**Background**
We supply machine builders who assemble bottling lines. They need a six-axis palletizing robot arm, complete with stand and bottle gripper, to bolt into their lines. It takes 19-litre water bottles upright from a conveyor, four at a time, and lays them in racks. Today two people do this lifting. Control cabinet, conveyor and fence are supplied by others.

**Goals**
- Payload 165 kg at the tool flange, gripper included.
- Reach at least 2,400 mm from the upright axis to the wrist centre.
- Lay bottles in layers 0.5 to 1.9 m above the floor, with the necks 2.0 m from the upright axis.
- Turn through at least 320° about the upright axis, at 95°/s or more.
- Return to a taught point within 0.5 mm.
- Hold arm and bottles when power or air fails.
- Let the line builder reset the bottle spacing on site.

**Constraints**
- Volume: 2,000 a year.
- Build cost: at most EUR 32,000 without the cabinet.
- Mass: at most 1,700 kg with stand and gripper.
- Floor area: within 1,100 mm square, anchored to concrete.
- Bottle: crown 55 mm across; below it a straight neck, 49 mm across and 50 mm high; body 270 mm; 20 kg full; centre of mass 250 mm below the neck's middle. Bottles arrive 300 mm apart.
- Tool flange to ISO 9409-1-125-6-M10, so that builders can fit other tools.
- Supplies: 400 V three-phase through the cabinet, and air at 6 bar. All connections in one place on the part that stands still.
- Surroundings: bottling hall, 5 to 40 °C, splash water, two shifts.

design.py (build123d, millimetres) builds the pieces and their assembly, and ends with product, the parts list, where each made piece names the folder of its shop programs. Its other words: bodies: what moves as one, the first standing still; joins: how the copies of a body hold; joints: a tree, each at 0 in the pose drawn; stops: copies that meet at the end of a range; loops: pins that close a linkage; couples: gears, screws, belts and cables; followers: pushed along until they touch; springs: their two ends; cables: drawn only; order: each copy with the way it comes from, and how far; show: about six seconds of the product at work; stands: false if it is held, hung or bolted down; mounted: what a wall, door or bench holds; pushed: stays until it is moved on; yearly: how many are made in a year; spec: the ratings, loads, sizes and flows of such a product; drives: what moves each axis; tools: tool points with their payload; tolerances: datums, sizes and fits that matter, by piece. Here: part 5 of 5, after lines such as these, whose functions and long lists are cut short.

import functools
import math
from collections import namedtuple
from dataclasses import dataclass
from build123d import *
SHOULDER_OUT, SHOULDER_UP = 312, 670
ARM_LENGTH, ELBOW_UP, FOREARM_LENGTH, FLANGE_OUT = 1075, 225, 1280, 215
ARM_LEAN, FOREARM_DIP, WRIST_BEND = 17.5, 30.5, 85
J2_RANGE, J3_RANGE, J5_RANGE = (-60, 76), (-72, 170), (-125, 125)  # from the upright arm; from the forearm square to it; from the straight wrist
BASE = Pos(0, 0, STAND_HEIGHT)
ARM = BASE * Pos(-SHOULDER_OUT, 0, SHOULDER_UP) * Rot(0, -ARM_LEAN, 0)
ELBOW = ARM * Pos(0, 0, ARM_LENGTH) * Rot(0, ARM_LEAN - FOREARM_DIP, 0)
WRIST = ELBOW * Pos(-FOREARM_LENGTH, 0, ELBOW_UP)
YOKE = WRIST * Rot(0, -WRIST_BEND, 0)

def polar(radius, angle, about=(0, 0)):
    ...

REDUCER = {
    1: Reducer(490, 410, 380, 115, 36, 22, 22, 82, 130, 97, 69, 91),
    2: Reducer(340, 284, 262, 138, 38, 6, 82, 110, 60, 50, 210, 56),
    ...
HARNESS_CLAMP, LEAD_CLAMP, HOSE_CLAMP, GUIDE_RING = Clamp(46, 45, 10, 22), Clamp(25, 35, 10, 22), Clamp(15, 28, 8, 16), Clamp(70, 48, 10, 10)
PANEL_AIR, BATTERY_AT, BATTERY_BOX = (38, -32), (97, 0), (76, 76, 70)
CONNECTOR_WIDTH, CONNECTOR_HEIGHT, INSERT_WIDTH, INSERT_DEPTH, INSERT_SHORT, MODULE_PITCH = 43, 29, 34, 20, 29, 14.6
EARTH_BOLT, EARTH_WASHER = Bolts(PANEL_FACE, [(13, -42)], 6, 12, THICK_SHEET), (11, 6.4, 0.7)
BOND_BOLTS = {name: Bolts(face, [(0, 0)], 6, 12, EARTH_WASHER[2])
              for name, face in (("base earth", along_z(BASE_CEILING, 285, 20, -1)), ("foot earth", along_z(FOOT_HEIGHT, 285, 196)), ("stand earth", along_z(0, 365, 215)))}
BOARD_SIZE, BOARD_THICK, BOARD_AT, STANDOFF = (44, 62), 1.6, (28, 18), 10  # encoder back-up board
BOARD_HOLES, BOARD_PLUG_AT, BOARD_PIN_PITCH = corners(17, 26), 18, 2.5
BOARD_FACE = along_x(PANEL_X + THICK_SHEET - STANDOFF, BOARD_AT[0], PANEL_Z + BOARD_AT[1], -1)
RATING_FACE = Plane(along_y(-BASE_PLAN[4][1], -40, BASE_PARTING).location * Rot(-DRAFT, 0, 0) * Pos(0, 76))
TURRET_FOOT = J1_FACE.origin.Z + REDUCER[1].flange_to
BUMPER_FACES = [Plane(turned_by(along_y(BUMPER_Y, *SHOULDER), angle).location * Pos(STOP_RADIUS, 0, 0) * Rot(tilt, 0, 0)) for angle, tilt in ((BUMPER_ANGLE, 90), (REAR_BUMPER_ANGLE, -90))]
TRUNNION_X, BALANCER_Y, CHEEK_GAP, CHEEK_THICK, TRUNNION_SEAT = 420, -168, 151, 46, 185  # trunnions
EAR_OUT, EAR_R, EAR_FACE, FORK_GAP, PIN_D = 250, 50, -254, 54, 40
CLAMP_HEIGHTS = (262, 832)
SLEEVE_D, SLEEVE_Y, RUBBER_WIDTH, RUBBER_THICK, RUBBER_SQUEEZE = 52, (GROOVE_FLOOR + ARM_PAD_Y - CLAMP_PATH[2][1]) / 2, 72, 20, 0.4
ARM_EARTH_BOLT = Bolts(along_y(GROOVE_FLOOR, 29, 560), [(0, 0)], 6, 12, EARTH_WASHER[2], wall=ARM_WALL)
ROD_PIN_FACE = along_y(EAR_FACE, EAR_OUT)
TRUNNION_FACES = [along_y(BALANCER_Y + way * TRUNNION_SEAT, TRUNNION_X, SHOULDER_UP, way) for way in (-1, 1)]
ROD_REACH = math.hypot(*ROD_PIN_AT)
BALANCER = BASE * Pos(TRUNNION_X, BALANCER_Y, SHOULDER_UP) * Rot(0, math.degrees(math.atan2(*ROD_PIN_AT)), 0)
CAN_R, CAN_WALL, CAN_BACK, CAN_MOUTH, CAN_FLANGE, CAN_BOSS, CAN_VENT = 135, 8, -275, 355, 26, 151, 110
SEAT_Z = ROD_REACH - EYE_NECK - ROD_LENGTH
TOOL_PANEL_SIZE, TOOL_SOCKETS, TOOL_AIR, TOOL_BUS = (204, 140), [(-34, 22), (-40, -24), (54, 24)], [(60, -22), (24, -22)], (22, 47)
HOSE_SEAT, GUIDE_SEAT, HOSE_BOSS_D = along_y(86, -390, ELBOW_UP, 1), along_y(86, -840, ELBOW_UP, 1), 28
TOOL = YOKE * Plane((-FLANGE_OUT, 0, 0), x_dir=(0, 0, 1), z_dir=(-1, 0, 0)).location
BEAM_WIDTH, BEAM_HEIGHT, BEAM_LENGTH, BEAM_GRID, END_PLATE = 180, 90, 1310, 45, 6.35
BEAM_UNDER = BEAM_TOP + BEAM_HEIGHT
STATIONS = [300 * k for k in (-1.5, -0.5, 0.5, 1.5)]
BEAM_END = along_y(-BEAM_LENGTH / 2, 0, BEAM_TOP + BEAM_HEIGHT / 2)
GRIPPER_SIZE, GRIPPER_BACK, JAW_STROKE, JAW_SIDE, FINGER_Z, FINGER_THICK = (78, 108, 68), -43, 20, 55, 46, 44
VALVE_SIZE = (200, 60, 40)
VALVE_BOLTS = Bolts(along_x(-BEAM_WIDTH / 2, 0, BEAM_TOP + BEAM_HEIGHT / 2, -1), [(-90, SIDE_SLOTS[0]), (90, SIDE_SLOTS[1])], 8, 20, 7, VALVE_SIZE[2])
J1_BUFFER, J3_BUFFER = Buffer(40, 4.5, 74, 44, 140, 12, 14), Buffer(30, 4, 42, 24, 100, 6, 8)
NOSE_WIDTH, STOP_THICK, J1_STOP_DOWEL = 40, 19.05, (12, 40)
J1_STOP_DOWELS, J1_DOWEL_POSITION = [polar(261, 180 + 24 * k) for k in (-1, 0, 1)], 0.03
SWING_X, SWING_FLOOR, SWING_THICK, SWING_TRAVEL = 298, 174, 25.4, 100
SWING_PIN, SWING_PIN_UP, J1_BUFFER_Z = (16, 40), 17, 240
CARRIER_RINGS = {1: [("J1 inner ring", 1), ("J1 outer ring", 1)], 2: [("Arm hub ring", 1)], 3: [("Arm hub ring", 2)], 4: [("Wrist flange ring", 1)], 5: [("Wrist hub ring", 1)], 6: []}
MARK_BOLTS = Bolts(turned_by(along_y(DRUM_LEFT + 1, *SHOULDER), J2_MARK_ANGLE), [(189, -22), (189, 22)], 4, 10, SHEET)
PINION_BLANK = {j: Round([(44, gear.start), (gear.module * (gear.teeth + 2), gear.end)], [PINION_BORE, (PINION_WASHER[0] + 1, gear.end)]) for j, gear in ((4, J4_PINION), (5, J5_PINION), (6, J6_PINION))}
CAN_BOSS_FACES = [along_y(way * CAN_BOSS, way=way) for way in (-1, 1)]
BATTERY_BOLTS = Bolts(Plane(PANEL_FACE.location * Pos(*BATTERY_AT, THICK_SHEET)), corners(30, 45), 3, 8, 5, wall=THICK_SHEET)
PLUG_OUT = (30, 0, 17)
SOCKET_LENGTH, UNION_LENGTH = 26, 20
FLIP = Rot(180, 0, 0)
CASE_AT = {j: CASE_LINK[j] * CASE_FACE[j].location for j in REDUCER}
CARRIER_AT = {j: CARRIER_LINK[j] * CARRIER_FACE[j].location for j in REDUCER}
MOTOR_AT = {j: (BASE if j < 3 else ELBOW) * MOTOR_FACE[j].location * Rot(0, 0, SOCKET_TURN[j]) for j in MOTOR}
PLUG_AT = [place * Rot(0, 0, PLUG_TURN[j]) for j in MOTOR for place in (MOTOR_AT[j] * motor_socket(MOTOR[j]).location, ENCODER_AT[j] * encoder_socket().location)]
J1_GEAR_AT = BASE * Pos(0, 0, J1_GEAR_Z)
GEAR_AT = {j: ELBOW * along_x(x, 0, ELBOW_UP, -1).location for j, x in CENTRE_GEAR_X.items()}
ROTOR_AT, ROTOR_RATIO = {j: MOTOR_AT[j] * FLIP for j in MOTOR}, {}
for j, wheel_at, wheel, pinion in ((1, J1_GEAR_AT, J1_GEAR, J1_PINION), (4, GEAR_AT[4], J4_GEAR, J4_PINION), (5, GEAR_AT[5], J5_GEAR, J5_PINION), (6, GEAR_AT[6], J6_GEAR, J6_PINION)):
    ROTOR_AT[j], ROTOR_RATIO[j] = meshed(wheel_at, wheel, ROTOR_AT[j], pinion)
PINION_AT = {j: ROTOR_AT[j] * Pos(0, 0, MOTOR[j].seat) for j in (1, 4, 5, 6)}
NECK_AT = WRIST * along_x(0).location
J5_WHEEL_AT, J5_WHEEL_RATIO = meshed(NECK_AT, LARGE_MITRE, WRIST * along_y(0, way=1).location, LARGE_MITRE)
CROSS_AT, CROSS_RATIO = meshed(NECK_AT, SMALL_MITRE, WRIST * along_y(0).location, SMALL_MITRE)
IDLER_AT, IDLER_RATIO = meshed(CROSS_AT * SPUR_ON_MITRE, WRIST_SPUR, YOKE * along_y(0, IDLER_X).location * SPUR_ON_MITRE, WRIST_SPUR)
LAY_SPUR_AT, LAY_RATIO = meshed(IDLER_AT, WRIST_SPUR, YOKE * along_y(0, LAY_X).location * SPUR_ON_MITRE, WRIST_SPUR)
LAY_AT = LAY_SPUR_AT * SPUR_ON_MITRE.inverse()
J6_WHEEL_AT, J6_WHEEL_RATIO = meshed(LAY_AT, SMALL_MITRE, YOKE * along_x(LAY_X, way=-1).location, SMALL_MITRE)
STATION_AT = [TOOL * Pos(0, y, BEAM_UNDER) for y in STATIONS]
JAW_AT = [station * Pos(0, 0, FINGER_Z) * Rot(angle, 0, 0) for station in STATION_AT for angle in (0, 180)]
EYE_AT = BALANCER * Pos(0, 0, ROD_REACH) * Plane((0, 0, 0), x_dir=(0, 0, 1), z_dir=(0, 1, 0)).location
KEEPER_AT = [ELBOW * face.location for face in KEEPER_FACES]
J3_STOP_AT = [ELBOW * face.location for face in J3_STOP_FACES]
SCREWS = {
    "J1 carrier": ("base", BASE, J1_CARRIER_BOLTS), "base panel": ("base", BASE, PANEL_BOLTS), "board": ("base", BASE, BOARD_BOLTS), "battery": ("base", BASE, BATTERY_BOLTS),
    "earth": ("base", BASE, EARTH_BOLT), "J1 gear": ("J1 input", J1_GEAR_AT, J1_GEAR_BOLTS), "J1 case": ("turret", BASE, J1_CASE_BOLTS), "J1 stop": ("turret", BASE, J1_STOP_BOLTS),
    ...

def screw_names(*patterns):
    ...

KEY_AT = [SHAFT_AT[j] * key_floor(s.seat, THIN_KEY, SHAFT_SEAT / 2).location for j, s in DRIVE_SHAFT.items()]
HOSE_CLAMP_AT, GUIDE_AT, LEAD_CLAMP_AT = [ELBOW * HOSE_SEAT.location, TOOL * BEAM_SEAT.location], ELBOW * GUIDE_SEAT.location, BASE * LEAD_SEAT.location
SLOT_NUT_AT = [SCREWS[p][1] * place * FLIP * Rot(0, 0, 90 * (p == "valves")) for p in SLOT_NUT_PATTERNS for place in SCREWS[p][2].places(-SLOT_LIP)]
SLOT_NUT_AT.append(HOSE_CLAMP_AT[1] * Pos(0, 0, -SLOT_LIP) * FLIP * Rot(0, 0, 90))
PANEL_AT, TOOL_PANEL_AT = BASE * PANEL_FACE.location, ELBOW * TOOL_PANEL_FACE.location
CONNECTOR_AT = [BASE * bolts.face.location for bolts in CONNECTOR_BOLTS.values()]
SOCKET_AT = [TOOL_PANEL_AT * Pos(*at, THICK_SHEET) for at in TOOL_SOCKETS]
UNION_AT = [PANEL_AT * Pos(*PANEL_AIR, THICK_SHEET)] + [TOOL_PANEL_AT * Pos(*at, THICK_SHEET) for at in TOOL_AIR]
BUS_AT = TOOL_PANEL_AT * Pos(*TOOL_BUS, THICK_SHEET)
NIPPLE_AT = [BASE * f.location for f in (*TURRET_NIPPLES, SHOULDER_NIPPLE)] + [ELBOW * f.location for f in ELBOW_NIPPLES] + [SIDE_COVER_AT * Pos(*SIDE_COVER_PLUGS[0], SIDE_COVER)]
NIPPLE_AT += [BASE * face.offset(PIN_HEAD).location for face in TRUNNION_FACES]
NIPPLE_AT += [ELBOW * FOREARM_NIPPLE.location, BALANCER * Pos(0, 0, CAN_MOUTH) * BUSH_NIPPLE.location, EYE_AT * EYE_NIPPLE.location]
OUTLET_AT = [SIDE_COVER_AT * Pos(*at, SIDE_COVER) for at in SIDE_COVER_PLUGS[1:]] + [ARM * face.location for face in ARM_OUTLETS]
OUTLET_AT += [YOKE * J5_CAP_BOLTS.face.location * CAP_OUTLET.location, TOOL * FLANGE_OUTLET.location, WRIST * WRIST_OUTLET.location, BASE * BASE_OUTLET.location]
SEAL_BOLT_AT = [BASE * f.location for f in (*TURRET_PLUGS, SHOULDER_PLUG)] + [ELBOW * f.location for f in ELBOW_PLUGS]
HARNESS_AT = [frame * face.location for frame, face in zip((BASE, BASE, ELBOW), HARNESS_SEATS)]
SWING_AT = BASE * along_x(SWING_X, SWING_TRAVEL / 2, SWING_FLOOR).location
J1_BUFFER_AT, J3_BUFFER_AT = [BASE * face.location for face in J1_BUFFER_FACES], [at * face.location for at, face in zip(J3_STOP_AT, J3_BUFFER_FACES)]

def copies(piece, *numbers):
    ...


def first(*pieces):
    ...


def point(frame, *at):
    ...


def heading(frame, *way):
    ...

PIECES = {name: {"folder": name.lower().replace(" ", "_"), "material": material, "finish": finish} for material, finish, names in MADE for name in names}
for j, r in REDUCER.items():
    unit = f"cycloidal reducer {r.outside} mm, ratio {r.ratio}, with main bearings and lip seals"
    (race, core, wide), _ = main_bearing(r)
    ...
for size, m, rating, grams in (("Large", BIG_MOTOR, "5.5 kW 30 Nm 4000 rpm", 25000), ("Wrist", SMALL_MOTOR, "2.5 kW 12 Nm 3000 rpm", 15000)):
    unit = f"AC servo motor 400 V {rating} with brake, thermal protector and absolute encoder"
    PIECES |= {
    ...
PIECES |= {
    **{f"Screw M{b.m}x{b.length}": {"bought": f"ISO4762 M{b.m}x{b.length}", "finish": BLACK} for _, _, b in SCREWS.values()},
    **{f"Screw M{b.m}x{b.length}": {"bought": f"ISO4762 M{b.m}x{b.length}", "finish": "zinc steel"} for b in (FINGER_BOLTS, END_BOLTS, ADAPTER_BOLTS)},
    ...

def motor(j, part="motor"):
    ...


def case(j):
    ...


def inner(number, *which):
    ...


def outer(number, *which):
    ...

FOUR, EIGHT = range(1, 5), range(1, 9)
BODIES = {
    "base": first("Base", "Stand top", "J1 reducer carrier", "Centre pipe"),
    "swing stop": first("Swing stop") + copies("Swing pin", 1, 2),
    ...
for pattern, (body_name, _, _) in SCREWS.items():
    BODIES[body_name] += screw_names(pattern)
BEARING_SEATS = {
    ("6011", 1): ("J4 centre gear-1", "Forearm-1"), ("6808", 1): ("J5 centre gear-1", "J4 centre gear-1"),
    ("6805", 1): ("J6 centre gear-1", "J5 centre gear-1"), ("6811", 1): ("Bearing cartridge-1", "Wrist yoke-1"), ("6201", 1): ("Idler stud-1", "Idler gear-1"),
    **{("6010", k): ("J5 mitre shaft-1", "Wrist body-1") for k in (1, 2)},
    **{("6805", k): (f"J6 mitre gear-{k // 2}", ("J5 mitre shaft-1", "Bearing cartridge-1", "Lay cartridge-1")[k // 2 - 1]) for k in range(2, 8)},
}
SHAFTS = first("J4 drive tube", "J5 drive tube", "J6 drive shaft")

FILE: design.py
JOINS = [
    # The stand is MIG welded.
    *([f"Stand leg-{k}", other, "weld"] for k in FOUR for other in (f"Stand foot-{k}", "Stand top-1")),
    *([f"Stand rail-{k}", f"Stand leg-{(k + step) % 4 + 1}", "weld"] for k in EIGHT for step in (1, 2)),
    *([f"Stand rail-{k + 4}", "Stand top-1", "weld"] for k in FOUR),
    *([f"Bearing {n} {part}-{k}", on, "press"] for (n, k), seats in BEARING_SEATS.items() for part, on in zip(("inner", "outer"), seats)),
    *([shaft, f"J{j} centre gear-1", "press"] for j, shaft in zip((4, 5, 6), SHAFTS)),
    *([f"J{j} pinion-1", motor(j, "rotor"), "press"] for j in PINION_BLANK), ["Bearing 6805 inner-8", "J6 centre gear-1", "press"], ["Bearing 6824 inner-1", "J1 centre gear-1", "press"],
    *([f"Key-{k + 1}", on, "press"] for k, on in enumerate(SHAFTS)),
    *([f"{piece}-{k}", on, "press"] for piece, on in (("Needle bearing", "J5 drive tube-1"), ("Pipe liner", "Centre pipe-1")) for k in (1, 2)),
    *([f"Clamp rubber-{k}", on, "glue"] for k, on in zip(FOUR, ["Upper arm-1"] * 2 + copies("Cable clamp", 1, 2))),
    *([f"Standoff-{k}", "Base panel-1", "press"] for k in FOUR),
    *([f"Cradle pad-{k}", f"Bottle cradle-{k}", "glue"] for k in FOUR),
    *([f"Trunnion bush-{k}", "Balancer can-1", "press"] for k in (1, 2)),
    *([f"J{j} case ring-1", f"J{j} reducer case-1", "press"] for j in REDUCER),  # O-rings that are stretched into their grooves
    ["Centre pipe-1", "J1 reducer carrier-1", "press"], ["Pipe seal-1", "Turret-1", "press"], ["Turret dowel-1", "Turret-1", "press"], ["Dowel-1", "Tool flange-1", "press"],
    ["Rod bush-1", "Balancer plate-1", "press"], ["Eye bush-1", "Rod eye-1", "press"], ["Vent grommet-1", "Balancer can-1", "snap"], ["Rod wiper-1", "Rod bush-1", "press"],
    ["Bearing cartridge-1", "Wrist body-1", "press"], ["Bearing 6205 inner-1", "J6 mitre gear-4", "press"], ["Cheek seal-1", "Wrist yoke-1", "press"], ["J4 input seal-1", "Forearm-1", "press"],
    *([f"J1 stop dowel-{k}", "Turret-1", "press"] for k in (1, 2, 3)), *([f"J3 stop dowel-{k}", "Elbow housing-1", "press"] for k in (1, 2)),
    ["J5 tube seal-1", "J4 reducer input-1", "press"], ["J6 shaft seal-1", "J5 drive tube-1", "press"], *([f"Socket cap-{k}", f"Panel socket-{2 * k - 1}", "press"] for k in (1, 2)),
    *([f"Swing pin-{k}", "Swing stop-1", "press"] for k in (1, 2)), ["Carrier dowel-1", "J6 reducer carrier-1", "press"], ["Rating plate-1", "Base-1", "glue"],
]


def hinge(name, on, moves, frame, axis=(), **more):
    return {"name": name, "type": "hinge", "on": on, "moves": moves, "at": list(frame.position), "axis": heading(frame, *axis), **more}


def rod_travel(lean):
    return math.hypot(*polar(EAR_OUT, lean, (-SHOULDER_OUT - TRUNNION_X, 0))) - ROD_REACH


ELBOW_BEND = ARM_LEAN - FOREARM_DIP
# The controller ends each range; J1 to J3 have mechanical stops just beyond.
JOINTS = [
    hinge("J1", "base", "turret", CASE_AT[1] * Pos(0, 0, 60), range=[-180, 180]),
    hinge("J2", "turret", "arm", CASE_AT[2] * Pos(0, 0, 60) * FLIP, range=[end - ARM_LEAN for end in J2_RANGE]),
    hinge("J3", "arm", "elbow", CASE_AT[3] * Pos(0, 0, 60), range=[end - ELBOW_BEND for end in J3_RANGE]),
    hinge("J4", "elbow", "wrist", CASE_AT[4] * Pos(0, 0, 40), range=[-360, 360]),
    hinge("J5", "wrist", "yoke", WRIST, (0, 1, 0), range=[end + WRIST_BEND for end in J5_RANGE]),
    hinge("J6", "yoke", "tool", CASE_AT[6] * Pos(0, 0, 30), range=[-360, 360]),
    *({"name": f"jaw {k + 1}", "type": "slide", "on": "tool", "moves": f"jaw {k + 1}", "at": list(at.position), "axis": heading(at, 0, 1, 0), "range": [0, JAW_STROKE]} for k, at in enumerate(JAW_AT)),
    {"name": "swing stop", "type": "slide", "on": "base", "moves": "swing stop", "at": point(SWING_AT, 0, SWING_PIN_UP), "axis": [0, -1, 0], "range": [0, SWING_TRAVEL]},
    hinge("can", "turret", "can", BALANCER, (0, 1, 0), range=[-30, 13]),
    {"name": "rod", "type": "slide", "on": "can", "moves": "rod", "at": point(BALANCER, 0, 0, CAN_MOUTH), "axis": heading(BALANCER), "range": [rod_travel(0) - 1, rod_travel(J2_RANGE[1]) + 1]},
    *(hinge(f"J{j} rotor", "turret" if j < 3 else "elbow", f"J{j} rotor", at) for j, at in ROTOR_AT.items()),
    *(hinge(name, on, name, at) for name, on, at in (
        ("J1 input", "turret", J1_GEAR_AT), ("J4 shaft", "elbow", GEAR_AT[4]), ("J5 shaft", "elbow", GEAR_AT[5]), ("J6 shaft", "elbow", GEAR_AT[6]), ("J5 input", "wrist", J5_WHEEL_AT),
        ("cross shaft", "yoke", CROSS_AT), ("idler", "yoke", IDLER_AT * FLIP), ("lay shaft", "yoke", LAY_AT), ("J6 input", "yoke", J6_WHEEL_AT))),
]


def couple(follows, drive, ratio, *between, **more):
    return {"follows": follows, "drive": drive, "ratio": ratio, "between": list(between), **more}


COUPLES = [
    *(couple(fast, f"J{j}", REDUCER[j].ratio, f"J{j} reducer input-1", f"J{j} reducer {'case' if j == 5 else 'carrier'}-1", unit=True)
      for j, fast in enumerate(("J1 input", "J2 rotor", "J3 rotor", "J4 shaft", "J5 input", "J6 input"), 1)),
    couple("J5 shaft", "J5 input", -J5_WHEEL_RATIO, "J5 mitre shaft-1", "J5 mitre wheel-1"),
    couple("J6 shaft", "cross shaft", -CROSS_RATIO, "J6 mitre gear-1", "J6 mitre gear-2"),
    couple("lay shaft", "J6 input", J6_WHEEL_RATIO, "J6 mitre gear-3", "J6 mitre gear-4"),
    couple("idler", "lay shaft", LAY_RATIO, "Idler gear-1", "Wrist spur gear-2"),
    couple("cross shaft", "idler", IDLER_RATIO, "Wrist spur gear-1", "Idler gear-1"),
    *(couple(f"J{j} rotor", "J1 input" if j == 1 else f"J{j} shaft", ratio, f"J{j} pinion-1", f"J{j} centre gear-1") for j, ratio in ROTOR_RATIO.items()),
]
# At most motor torque x ratio x 0.8; the motors peak at 60 and 30 N m, and each axis reaches its speed under their top speed.
# Rated is what a motor holds at stall; as on any servo, its lasting torque falls once its rated power is reached, and top speed is for short moves.
# The J6 motor turns with J4 as well as with J5
RATINGS = {1: (3860, 7720, 95), 2: (5040, 10080, 110), 3: (4500, 9600, 110), 4: (920, 2300, 150), 5: (920, 2300, 150), 6: (460, 1150, 220)}
DRIVES = ([{"joint": f"J{j}", "by": [motor(j), motor(j, "rotor")], "rated": rated, "peak": peak, "speed": speed, "brake": True, **({"with": f"J{j - 1}"} if j > 4 else {})} for j, (rated, peak, speed) in RATINGS.items()]
          + [{"joint": f"jaw {k}", "by": [f"Gripper body-{(k + 1) // 2}", f"Gripper jaw-{k}"], "rated": 620, "peak": 750, "speed": 100} for k in EIGHT])


def put(names, frame=Pos(), way=(), travel=60):
    return {"put": [names] if isinstance(names, str) else list(names), "from": heading(frame, *way), "travel": travel}


def bolt(*patterns):
    """A step for each pattern of screws."""
    return [put(screw_names(p), SCREWS[p][1] * SCREWS[p][2].face.location, travel=SCREWS[p][2].length + max(SCREWS[p][2].top - SCREWS[p][2].grip, 0) + 2) for p in patterns]


def way_out(frame, *move):
    return list((frame * Pos(*move)).position - frame.position)


def bolt_from_the_side(pattern, way=lambda u, v: [Vector(u, v).normalized() * 160]):
    """A step for each screw that is brought in over its hole from the side."""
    _, frame, bolts = SCREWS[pattern]
    face = frame * bolts.face.location
    return [{"put": [name], "path": [way_out(face, 0, 0, bolts.length + max(bolts.top - bolts.grip, 0) + 1), *(way_out(face, *move) for move in way(*at))]} for name, at in zip(screw_names(pattern), bolts.spots)]


def group(name, *steps):
    return {"group": name, "steps": [{"put": steps[0]["put"]}, *steps[1:]]}


def bearing(number, k=1):
    return inner(number, k) + outer(number, k)


DOWN = (0, 0, -1)


def reducer_group(j, *more):
    return group(f"J{j} reducer", put([c for c in case(j) if "case ring" not in c] + first(f"J{j} reducer carrier", f"J{j} reducer input")), put(f"J{j} case ring-1", CASE_AT[j]),
                 *(put(copies(*name), CARRIER_AT[j], DOWN) for name in CARRIER_RINGS[j]), *more)


def motor_steps(j):
    pinion = [put(f"J{j} pinion-1", ROTOR_AT[j], travel=90), put([c for c in BODIES[f"J{j} rotor"] if "washer" in c], ROTOR_AT[j]), *bolt(f"J{j} pinion")] if j in PINION_AT else []
    return [group(f"J{j} motor", put([motor(j, part) for part in ("motor", "rotor", "brake", "encoder")]), put(motor(j, "motor ring"), ROTOR_AT[j], travel=90), *pinion),
            put(f"@J{j} motor", MOTOR_AT[j], travel=110), *bolt(f"J{j} motor")]


def plug_in(*axes):
    return [put(f"{('Motor', 'Encoder')[k % 2]} plug-{k // 2 + 1}", at, travel=12) for k, at in enumerate(PLUG_AT) if k // 2 + 1 in axes]


def shaft_group(j, number, clip):
    k = j - 4
    needles = [put("Needle bearing-1", GEAR_AT[j], DOWN, 130), put("Needle bearing-2", GEAR_AT[j], travel=130), put("J6 shaft seal-1", GEAR_AT[j], travel=130)] if j == 5 else []
    return group(f"J{j} shaft", put(SHAFTS[k]), *needles, put(f"Key-{k + 1}", KEY_AT[k], travel=10), put(f"J{j} centre gear-1", GEAR_AT[j], DOWN),
                 put(bearing(number), GEAR_AT[j], travel=1100), put(f"Circlip {clip}-1", GEAR_AT[j], travel=1100), *[put(bearing("6805", 8), GEAR_AT[j], DOWN)] * (j == 6))


def cartridge_steps(name, k, at):
    return [put(name), put(bearing("6805", 2 * k), at, DOWN), put(bearing("6805", 2 * k + 1), at), put(f"J6 mitre gear-{k}", at, DOWN)]


def fittings(at, sockets, unions):
    return [put(copies("Panel socket", *sockets) + copies("Air union", *unions), at), put(copies("Socket nut", *sockets) + copies("Union nut", *unions), at, DOWN)]


# Every screw and stud but the earth screws gets thread locker, which also seals the forearm's screws and the grease plugs where they enter a gear room.
# Bearing rings with a shoulder on one side only get retaining compound besides their press
ORDER = [
    {"put": copies("Stand foot", *FOUR)}, put(copies("Stand leg", *FOUR)), *(put(copies("Stand rail", k, k + 2), travel=520) for k in (1, 2, 5, 6)), put("Stand top-1"),
    group("base", put("Base-1"), put("Harness clamp-1", HARNESS_AT[0]), put("Toothed washer-3", BASE, DOWN), *bolt("base earth"),
          *({"put": [f"J1 buffer-{k + 1}"], "path": [way_out(at, 0, 0, J1_BUFFER.stud + 2), [0, 0, 60]]} for k, at in enumerate(J1_BUFFER_AT)),
          {"put": ["Swing stop-1"], "path": [[0, -SWING_TRAVEL / 2, 0], [0, 0, 100]]}, put(copies("Swing pin", 1, 2), SWING_AT, travel=70), put("Rating plate-1", RATING_FACE.location)),
    put("@base"), put(copies("Bolt M20x60", *EIGHT)), put(copies("Toothed washer", 4, 5)), *bolt("foot earth", "stand earth"),
    reducer_group(1, put("Centre pipe-1", BASE, DOWN, 220), put("Pipe liner-1", BASE, DOWN, 110)), put("@J1 reducer"), *bolt("J1 carrier"),
    put("J1 centre gear-1", travel=90), *bolt("J1 gear"), put(bearing("6824")),
    group("turret", put("Turret-1"), put("Pipe seal-1"), put(["Turret dowel-1", *copies("J1 stop dowel", 1, 2, 3)], BASE, DOWN), put("J1 stop-1", BASE, DOWN), *bolt("J1 stop"), put("Harness clamp-2"), put("Lead clamp-1", LEAD_CLAMP_AT, travel=20),
          *(put(f"J2 bumper-{k + 1}", face.location, travel=20) for k, face in enumerate(BUMPER_FACES)), put("Mark plate-1", MARK_BOLTS.face.location), *bolt("mark")),
    put("@turret", travel=160), put("Pipe liner-2", travel=110), put("Seal bolt-1"), *bolt("J1 case"), *motor_steps(1),
    reducer_group(2), put("@J2 reducer", CASE_AT[2], DOWN), *bolt("J2 case"),
    put("Upper arm-1", CASE_AT[2], DOWN, 120), *bolt("J2 outer", "J2 inner"), put("Seal bolt-2", SEAL_BOLT_AT[1]), *motor_steps(2),
    # A press closes the can over the free springs, and the rod is pinned with the arm upright and a jack in the vent; both go in as they stand
    group("plate", put("Balancer plate-1"), put("Rod bush-1", BALANCER, DOWN), put("Rod wiper-1", BALANCER)),
    group("eye", put("Rod eye-1"), put("Eye bush-1", EYE_AT)),
    group("rod", put("Balancer rod-1"), put("Spring seat-1", BALANCER, DOWN), put("Bolt M33x60-1", BALANCER, DOWN, 70), put("Stud M24x70-1", BALANCER)),
    group("balancer", put("Balancer can-1"), *(put(f"Trunnion bush-{k + 1}", BALANCER * face.location) for k, face in enumerate(CAN_BOSS_FACES)), put("@rod", BALANCER, travel=620),
          put("Inner spring-1", BALANCER, travel=680), put("Outer spring-1", BALANCER, travel=680), put("@plate", BALANCER, travel=190), *bolt("can"), put("@eye", BALANCER)),
    put("@balancer", BALANCER, (1, 0, 0), 300), *(put(f"Trunnion pin-{k + 1}", face.location) for k, face in enumerate(TRUNNION_FACES)), *bolt("trunnion 1", "trunnion 2"),
    put("Rod pin-1", ROD_PIN_FACE.location, travel=140), *bolt("rod pin"), put("Vent grommet-1", BALANCER, DOWN),
    reducer_group(3), group("elbow", put("Elbow housing-1"), put("@J3 reducer", CASE_AT[3], DOWN, 90), *bolt("J3 case"),
                            put(copies("J3 stop dowel", 1, 2), J3_STOP_AT[0]), put(copies("J3 stop", 1, 2), J3_STOP_AT[0]), *bolt("J3 stop 1", "J3 stop 2"),
                            *(put(f"J3 buffer-{k + 1}", at, travel=12) for k, at in enumerate(J3_BUFFER_AT))),
    put("@elbow", CASE_AT[3]), *bolt("J3 outer", "J3 inner"),
    shaft_group(4, "6011", 55), shaft_group(5, "6808", 40), shaft_group(6, "6805", 25), reducer_group(4, put("J5 tube seal-1", CASE_AT[4], DOWN)),
    # The J4 spline lies on the dry side of the seals, and is packed with molybdenum paste.
    group("forearm", put("Forearm-1"), put("J4 input seal-1", CASE_AT[4], DOWN), *(put(f"@J{j} shaft", GEAR_AT[j], DOWN, 1120) for j in (4, 5, 6)),
          *(put(f"Bearing keeper-{k + 1}", at, (1, 0, 0)) for k, at in enumerate(KEEPER_AT)), *bolt("keeper 1", "keeper 2"), put("@J4 reducer", CASE_AT[4], DOWN, 260), *bolt("J4 case")),
    put("Forearm ring-1", CASE_AT[4], DOWN), put("@forearm", CASE_AT[4], DOWN, 110), *bolt("forearm"), *motor_steps(6), *motor_steps(5), *motor_steps(4),
    put("Harness clamp-3", HARNESS_AT[2], travel=18), *plug_in(4, 5, 6),
    put("Seal bolt-3", SEAL_BOLT_AT[2], travel=18), *motor_steps(3), *plug_in(1, 2, 3),
    group("cross", *cartridge_steps("Bearing cartridge-1", 2, CROSS_AT)),
    group("lay", *cartridge_steps("Lay cartridge-1", 3, LAY_AT), put("Wrist spur gear-2", LAY_AT, travel=70), put("End washer M5-2", LAY_AT, DOWN), *bolt("lay")),
    group("last mitre", put("J6 mitre gear-4"), put(bearing("6205"), J6_WHEEL_AT)),
    group("inner mitre", put("J6 mitre gear-1"), put(bearing("6805", 2), NECK_AT), put("Mitre spacer-1", NECK_AT), put(bearing("6805", 3), NECK_AT)),
    group("neck", put("J5 mitre shaft-1"), put("Shim 33-1", NECK_AT, DOWN), put("@inner mitre", NECK_AT, DOWN), put(bearing("6010"), NECK_AT, travel=100), put("Neck spacer-1", NECK_AT, travel=100),
          put(bearing("6010", 2), NECK_AT), put("Circlip 50-1", NECK_AT)),
    reducer_group(5, put("Shim 19-1", J5_WHEEL_AT, DOWN), put("J5 mitre wheel-1", J5_WHEEL_AT, DOWN), put("End washer M6-1", J5_WHEEL_AT, DOWN), *bolt("J5 wheel")),
    reducer_group(6, put("Carrier dowel-1", TOOL), put("Shim 16-1", J6_WHEEL_AT, DOWN, 70), put("@last mitre", J6_WHEEL_AT, DOWN, 70), put("End washer M5-3", J6_WHEEL_AT, DOWN), *bolt("J6 wheel")),
    group("wrist", put("Wrist yoke-1"), {"put": ["Wrist body-1"], "path": [way_out(YOKE, 220, 0, 0)]}, put("@neck", NECK_AT, travel=200), put("Neck sleeve-1", NECK_AT),
          # The press bears on the bare cartridge's end, and then on both rings of the cheek's bearing; the spur gear follows.
          put("@cross", CROSS_AT, travel=100), put("Cheek seal-1", CROSS_AT), put(bearing("6811"), CROSS_AT), put("Wrist spur gear-1", CROSS_AT, travel=90),
          put("End washer M5-1", CROSS_AT, DOWN, 140), *bolt("cross"),
          put("@J5 reducer", CASE_AT[5], travel=110), *bolt_from_the_side("J5 carrier", lambda u, v: [(math.copysign(110, u), 0), (0, math.copysign(200, v))]),
          *bolt("J5 case"), put("J5 cap-1", CASE_AT[5]), *bolt("J5 cap"),
          put("@lay", LAY_AT, travel=100), *bolt("lay cartridge"), put("@J6 reducer", TOOL), *bolt("J6 case"),
          put("Idler stud-1", CROSS_AT), group("idler", put("Idler gear-1"), put(bearing("6201"), CROSS_AT)), put("@idler", CROSS_AT), put("End washer M5-4", CROSS_AT), *bolt("idler"),
          put("Side cover ring-1", CROSS_AT), put("Side cover-1", CROSS_AT), *bolt("side cover"), put(copies("Outlet plug", 1, 2), CROSS_AT),
          put("Grease way ring-1", TOOL), group("flange", put("Tool flange-1"), put("Dowel-1", TOOL)), put("@flange", TOOL), *bolt("flange")),
    put("@wrist", NECK_AT, DOWN, 180), *bolt_from_the_side("wrist"),
    *(put(f"Grease nipple-{k + 1}", at, travel=12) for k, at in enumerate(NIPPLE_AT)), *(put(f"Seal bolt-{k + 1}", at, travel=18) for k, at in enumerate(SEAL_BOLT_AT) if k > 2),
    *(put(f"Outlet plug-{k + 1}", at, travel=12) for k, at in enumerate(OUTLET_AT) if k > 3), put(first("Hose clamp", "Guide ring"), GUIDE_AT),
    group("base panel", put("Base panel-1"), put(copies("Standoff", *FOUR), PANEL_AT), *fittings(PANEL_AT, (), (1,)), *bolt("earth"), put("Toothed washer-1", PANEL_AT, DOWN), put("Earth nut-1", PANEL_AT, DOWN),
          put("Backup board-1", PANEL_AT, DOWN), *bolt("board"), put(first("Power socket", "Signal socket"), PANEL_AT), *bolt("power socket", "signal socket"),
          put("Battery box-1", PANEL_AT, travel=80), *bolt("battery")),
    put("@base panel", PANEL_AT, travel=90), *bolt("base panel"),
    group("tool panel", put("Tool panel-1"), *fittings(TOOL_PANEL_AT, (1, 2, 3), (2, 3)), put(["Bus socket-1", *copies("Socket cap", 1, 2)], TOOL_PANEL_AT), put("Union nut-4", TOOL_PANEL_AT, DOWN)),
    put("@tool panel", TOOL_PANEL_AT), *bolt("tool panel"),
    put(["Toothed washer-2", *copies("Clamp rubber", 1, 2)], BASE, (0, -1, 0), 70), *bolt("arm earth"),
    *(step for k in (1, 2) for step in (group(f"clamp {k}", put(f"Cable clamp-{k}"), put(f"Clamp rubber-{k + 2}", BASE, (0, 1, 0))), put(f"@clamp {k}", BASE, (0, -1, 0)))),
    put(first("Cable guard", "Arm cover", "Elbow cover") + copies("Outlet plug", 3, 4), BASE, (0, -1, 0)), *bolt("guard", "arm cover", "elbow cover", "low clamp", "top clamp", "spare"),
    put("Harness bracket-1", ELBOW), *bolt("bracket"),
    put("Tool spacer-1", TOOL), put("Adapter plate-1", TOOL), *bolt("tool"),
    group("gripper", put("Gripper beam-1"), put(copies("Slot nut", *range(1, len(SLOT_NUT_AT) + 1)), TOOL, (0, 1, 0), BEAM_LENGTH),
          put("Beam end plate-1", TOOL * BEAM_END.location), *bolt("end plate"),
          put("Valve block-1", TOOL, (-1, 0, 0)), *bolt("valves"), put("Hose clamp-2", HOSE_CLAMP_AT[1]),
          *(step for k in FOUR for step in (put([f"Gripper body-{k}", *copies("Gripper jaw", 2 * k - 1, 2 * k)], TOOL), *bolt(f"gripper {k}"))),
          *(step for k in EIGHT for step in (put(f"Gripper finger-{k}", JAW_AT[k - 1], (0, 1, 0), 50), *bolt(f"finger {k}"))),
          put(copies("Bottle cradle", *FOUR), TOOL, travel=80), *bolt(*(f"cradle {k}" for k in FOUR)), put(copies("Cradle pad", *FOUR), TOOL, (1, 0, 0))),
    put("@gripper", TOOL), put(copies("Washer M8", *EIGHT), TOOL, DOWN, 20), *bolt_from_the_side("adapter"),
]

# Supply, all from the cabinet through the base panel; its two-channel stop circuit cuts the amplifier, and the brakes then close.
#   Amplifier, 400 V three-phase, power socket, a module for each motor: one lead to its power plug.
#     J1 to J3 1.5 N m/A, 20 A (40 A peak, 4 mm2), generating 349 V at most at top speed; J4 to J6 1.2 N m/A, 10 A (25 A peak, 2.5 mm2), 215 V at most.
#   Brake output, 90 V DC 0.5 A a motor, on the same modules: a pair in each power lead.
#   Encoder supply and data, 5 V 0.3 A each, signal socket: one lead to each encoder's plug.
#   Encoder back-up, 6 V from the battery box through the back-up board: a pair in each encoder lead.
#   Tool, 24 V 2 A, signal socket: to the tool panel's four sockets, from one of them to the valve block, and on to each gripper's jaw sensors.
#   Air, 6 bar: by the tool panel to the valve block, and by two hoses to each gripper, one to close and one to open.
#   Earth, the power socket's frame: to the earth screws on the base panel, in the base and on the upper arm, and by a core in each power lead to each motor and the link that it is bolted to.
#     A strap of 16 mm2 joins the base's foot to the stand.
LINK = {"base": BASE, "turret": BASE, "arm": ARM, "elbow": ELBOW, "wrist": WRIST, "tool": TOOL}
TIE_AT = (0, -311, 690)
SLEEVE_WAY = [("turret", -133, -300, 476), ("turret", -233, -345, 507), ("turret", -281, -350, 592), ("arm", 2, -346, 51), ("arm", 2, -340, 170),
              *(("arm", 0, SLEEVE_Y, CLAMP_HEIGHTS[0] + dz) for dz in (-20, 20)), *(("arm", *TIE_AT[:2], z) for z in (365, 520, TIE_AT[2])), *(("arm", 0, SLEEVE_Y, CLAMP_HEIGHTS[1] + dz) for dz in (-20, 20)),
              ("arm", 22, -358, 898), ("arm", 88, -390, 945), ("arm", 72, -410, 1011), ("elbow", -43, -380, 36), ("elbow", -102, -366, 96), ("elbow", -142, -332, 155),
              ("elbow", -151, -270, 207), ("elbow", -122, -200, 228)]
# The gripper's hose and lead lie beside the forearm as one retractile coil of 3.3 m. It pays out through the guide ring
COIL_D, COIL_TURNS, COIL_PITCH, COIL_START = 52, 20, 17, -450


def via(points, du=0, dv=0, dw=0):
    return [[body, point(LINK[body], x + du, y + dv, z + dw)] for body, x, y, z in points]


def end_at(body, frame, *at, way=(0, 0, 1)):
    return [[body, point(frame, *at), heading(frame, *way)]]


def lead(d, through, finish="black rubber"):
    return {"d": d, "finish": finish, "through": through}


def through(body, frame, clamp, u, v=0, way=1):
    return end_at(body, frame, 0, u, clamp.up + v, way=(way, 0, 0))


def through_clamp(n, k):
    return through(("base", "turret", "elbow")[n], HARNESS_AT[n], HARNESS_CLAMP, *polar(18 if k % 2 else 12, 24 * k))


def from_socket(k):
    """The k-th lead of the bundle leaves the power socket if k is even, the signal socket if it is odd."""
    return end_at("base", CONNECTOR_AT[k % 2], (k // 2 - 2.5) * (10 if k % 2 else MODULE_PITCH), 0, -INSERT_DEPTH, way=DOWN)


def up_the_pipe(k):
    """From behind the base panel to the top of the centre pipe, as the k-th of the bundle."""
    return through_clamp(0, k) + via([("base", 45, 0, 120), ("base", 0, 0, 185), ("base", 0, 0, 250), ("turret", 0, 0, 415)], *polar(25 if k % 2 else 14, 24 * k))


def to_the_sleeve(k):
    u, v = polar(15, 33 * k)
    return via([("turret", -5, -60, 466), ("turret", -8, -200, 445)], u, 0, v) + through_clamp(1, k)


def up_the_arm(k):
    return to_the_sleeve(k) + via(SLEEVE_WAY, *polar(15, 33 * k)) + through_clamp(2, k)


def coil(phase):
    turns = [n / 8 for n in range(8 * COIL_TURNS + 1)]
    return via([("elbow", COIL_START - COIL_PITCH * t, *polar(COIL_D / 2, phase + 360 * t, (GUIDE_SEAT.origin.Y + GUIDE_RING.up, ELBOW_UP))) for t in turns])


def into_plug(k):
    return end_at("turret" if k < 4 else "elbow", PLUG_AT[k], PLUG_OUT[0] + 35, 0, PLUG_OUT[2] + 4, way=(-1, 0, 0)) + end_at("turret" if k < 4 else "elbow", PLUG_AT[k], *PLUG_OUT, way=(-1, 0, 0))


BEHIND_MOTORS = [("elbow", -55, -100, 203), ("elbow", 20, -105, 200), ("elbow", 110, -115, 210), ("elbow", 160, -90, 215)]
BRANCH = {1: [("turret", -85, 62, 540), ("turret", -112, 110, 530)], 2: [("turret", -85, 66, 522), ("turret", -135, 110, 480), ("turret", -280, 170, 470)],
          3: BEHIND_MOTORS + [("elbow", 150, 40, 190)], 4: BEHIND_MOTORS + [("elbow", 120, -85, 185)],
          5: BEHIND_MOTORS + [("elbow", 150, 60, 200)], 6: BEHIND_MOTORS + [("elbow", 150, 80, 190)]}
CABLE_TIE = lead(4, via([("arm", *polar(SLEEVE_D / 2, angle), 0) for angle in range(90, 451, 30)], *TIE_AT), "#c8c8c8 plastic")
CABLES = [lead(SLEEVE_D, via(SLEEVE_WAY), "#8c8f92 plastic"), CABLE_TIE]
for k in range(12):
    j = k // 2 + 1
    held = up_the_arm(k) if j > 2 else through("turret", LEAD_CLAMP_AT, LEAD_CLAMP, *polar(8.5 if k % 2 else 6.2, 90 * k))
    CABLES.append(lead(7 if k % 2 else 12 if j < 4 else 10, from_socket(k) + up_the_pipe(k) + held + via(BRANCH[j], 0, 0, 12 * (k % 2)) + into_plug(k)))
VALVE_AT = TOOL * VALVE_BOLTS.face.location
AIR_INLET = end_at("base", UNION_AT[0], 0, 0, -UNION_LENGTH / 2 - 4, way=DOWN)

for k, d, finish, source, outlet, length in ((12, 7, "black rubber", from_socket(13), SOCKET_AT[1], SOCKET_LENGTH), (13, 8, "#c8c8c8 plastic", AIR_INLET, UNION_AT[2], UNION_LENGTH)):
    aside, half = 14 * (k - 12), 7.5 * (k - 12.5)
    CABLES += [
        lead(d, source + up_the_pipe(k) + up_the_arm(k) + via([("elbow", -95, -92, 180), ("elbow", -105, -88, 110), ("elbow", -118, -50, 30)], 0, 0, aside) + end_at("elbow", outlet, 0, 0, -length / 2 - 4), finish),
        lead(d, end_at("elbow", outlet, 0, 0, length) + via([("elbow", -325, 70, -55), ("elbow", -300, 130, -55), ("elbow", -295, 145, 40), ("elbow", -320, 130, 180)], 0, aside)
             + through("elbow", HOSE_CLAMP_AT[0], HOSE_CLAMP, half, way=-1) + coil(90 + 180 * k) + through("elbow", GUIDE_AT, GUIDE_RING, half, way=-1)
             + via([("elbow", -940, 115, 170), ("elbow", -1010, 40, 90)], 0, aside) + via([("tool", -190, 150, -120), ("tool", -150, 200, 0)], 0, aside)
             + through("tool", HOSE_CLAMP_AT[1], HOSE_CLAMP, half, way=-1) + [["tool", point(VALVE_AT, 60, half, VALVE_SIZE[2] + 40)]] + end_at("tool", VALVE_AT, 37 * (k - 12.5), 0, VALVE_SIZE[2], way=DOWN), finish),
    ]
for k, y in enumerate(STATIONS):
    for d, finish, port, z in ((6, "#3060b0 plastic", -16, 14), (6, "#3060b0 plastic", 16, 28), (4, "black rubber", 0, 44)):
        side = -math.copysign(1, y)
        CABLES.append(lead(d, end_at("tool", VALVE_AT, -37 * (k - 1.5), port, VALVE_SIZE[2]) + via([("tool", -150, y + side * 115, BEAM_UNDER + z - 36), ("tool", -70, y + side * 112, BEAM_UNDER + z)])
                           + end_at("tool", STATION_AT[k], -12, side * GRIPPER_SIZE[1] / 2, z, way=(0, -side, 0)), finish))
BOARD_TOP = BASE * BOARD_FACE.location * Pos(0, 0, BOARD_THICK + 7)
for pin, finish in ((-BOARD_PIN_PITCH / 2, "#c0281e plastic"), (BOARD_PIN_PITCH / 2, "black plastic")):
    CABLES += [
        lead(2, end_at("base", BASE * BATTERY_BOLTS.face.location, pin - 20, 0, -BATTERY_BOX[2], way=DOWN) + via([("base", 245, pin + 45, 100)]) + end_at("base", BOARD_TOP, pin, BOARD_PLUG_AT, 0, way=DOWN), finish),
        lead(2, end_at("base", BOARD_TOP, pin, -BOARD_PLUG_AT, 0) + via([("base", 285, pin - 25, 92)]) + end_at("base", CONNECTOR_AT[1], pin, 10, -INSERT_DEPTH), finish),
    ]
EARTH_PIN = end_at("base", CONNECTOR_AT[0], 3.4 * MODULE_PITCH, 0, -INSERT_DEPTH, way=DOWN)
CABLES += [
    lead(5, EARTH_PIN + via([("base", 285, 0, 82)]) + end_at("base", BASE * EARTH_BOLT.places(-7)[0]), "#9ab520 plastic"),
    lead(5, EARTH_PIN + via([("base", 292, -16, 134)]) + end_at("base", BASE * BOND_BOLTS["base earth"].places(3)[0], 0, 5, 0, way=(0, -1, 0)), "#9ab520 plastic"),
    lead(6, end_at("base", BASE * BOND_BOLTS["foot earth"].places(3.5)[0], 5, 0, 0, way=(1, 0, 0)) + via([("base", 314, 198, 41), ("base", 338, 210, 10)])
         + end_at("base", BASE * BOND_BOLTS["stand earth"].places(3.5)[0], -5, 0, 0, way=(1, 0, 0)), "#9ab520 plastic"),
    lead(5, EARTH_PIN + up_the_pipe(14) + to_the_sleeve(14) + via(SLEEVE_WAY[:8]) + via([("arm", 16, -300, 480)]) + end_at("arm", ARM * ARM_EARTH_BOLT.places(3)[0], 0, -5, 0, way=(0, 1, 0)), "#9ab520 plastic"),
]
for k in (0, 2):
    CABLES.append(lead(5, end_at("elbow", SOCKET_AT[1], 0, 0, -SOCKET_LENGTH / 2 - 4, way=DOWN) + [["elbow", point(TOOL_PANEL_AT, *((a + b) / 2 for a, b in zip(TOOL_SOCKETS[1], TOOL_SOCKETS[k])), -50)]]
                       + end_at("elbow", SOCKET_AT[k], 0, 0, -SOCKET_LENGTH / 2 - 4)))
CABLES.append(lead(4, end_at("elbow", SOCKET_AT[1], 0, 0, -SOCKET_LENGTH / 2 - 4, way=DOWN) + [["elbow", point(TOOL_PANEL_AT, -9, 12, -58)]] + end_at("elbow", BUS_AT, 0, 0, -UNION_LENGTH / 2 - 4)))


def jaws(opening):
    return {f"jaw {k}": opening for k in EIGHT}


SHOW = [
    {"move": {"J2": 27, "J3": 2, "J5": 50.5, **jaws(JAW_STROKE)}, "seconds": 0.9},
    {"move": jaws(0), "seconds": 0.4},
    {"move": {"J2": 0, "J3": 10, "J5": 105.5}, "seconds": 1.5},
    {"move": {"J1": 100, "J2": 20, "J3": 15, "J5": 120.5}, "seconds": 2.3},
    {"move": jaws(JAW_STROKE), "seconds": 0.4},
    {"move": {"J1": 50, "J2": -5, "J3": 5, "J4": 45, "J5": 50, "J6": -45}, "seconds": 1.1},
    {"move": {**{f"J{j}": 0 for j in REDUCER}, **jaws(0)}, "seconds": 1.1},
]
# Grease is pumped in at a nipple until it leaves by the opened outlet: through J5, through J6, through J4, through J1.
FLOWS = [{"of": "grease", "bar": 0.3, "in": point(NIPPLE_AT[nipple], 0, 0, -10), "out": point(OUTLET_AT[outlet], 0, 0, -9.5)} for nipple, outlet in ((4, 4), (4, 5), (7, 6), (0, 7))]
# The J1 stop's three dowels share its blow, so their holes are held to a close position in both pieces.
TOLERANCES = {name: {"features": [{"at": [*at, z], "position": J1_DOWEL_POSITION} for at in J1_STOP_DOWELS]}
              for name, z in (("Turret", TURRET_FOOT + STOP_THICK / 2), ("J1 stop", STOP_THICK / 2))}
product = {
    "name": "Six-axis palletizing robot, 165 kg, with stand and four-place bottle gripper",
    "yearly": 2000,
    "pieces": PIECES,
    "bodies": BODIES,
    "joins": JOINS,
    "joints": JOINTS,
    "loops": [{"between": ["rod", "arm"], "at": list(EYE_AT.position), "axis": [0, 1, 0]}],
    "stops": [{"joint": "swing stop", "at": k * SWING_TRAVEL, "between": ["Swing stop-1", f"J1 buffer-{k + 1}"]} for k in (0, 1)],
    "followers": [{"joint": "swing stop", "between": ["Swing stop-1", "J1 stop-1"], "pushed": True}],
    "couples": COUPLES,
    "drives": DRIVES,
    "springs": [{"copy": f"{which} spring-1", "from": ["rod", point(BALANCER, 0, 0, SEAT_Z)], "to": ["can", point(BALANCER, 0, 0, CAN_MOUTH)]} for which in ("Outer", "Inner")],
    "tools": [{"on": "Tool flange-1", "at": list(TOOL.position), "payload_kg": 165}],
    "cables": CABLES,
    "tolerances": TOLERANCES,
    "order": ORDER,
    "show": SHOW,
    "spec": {"flows": FLOWS, "grams": 1460000},
    "stands": False,
    "mounted": copies("Stand foot", *FOUR),
}
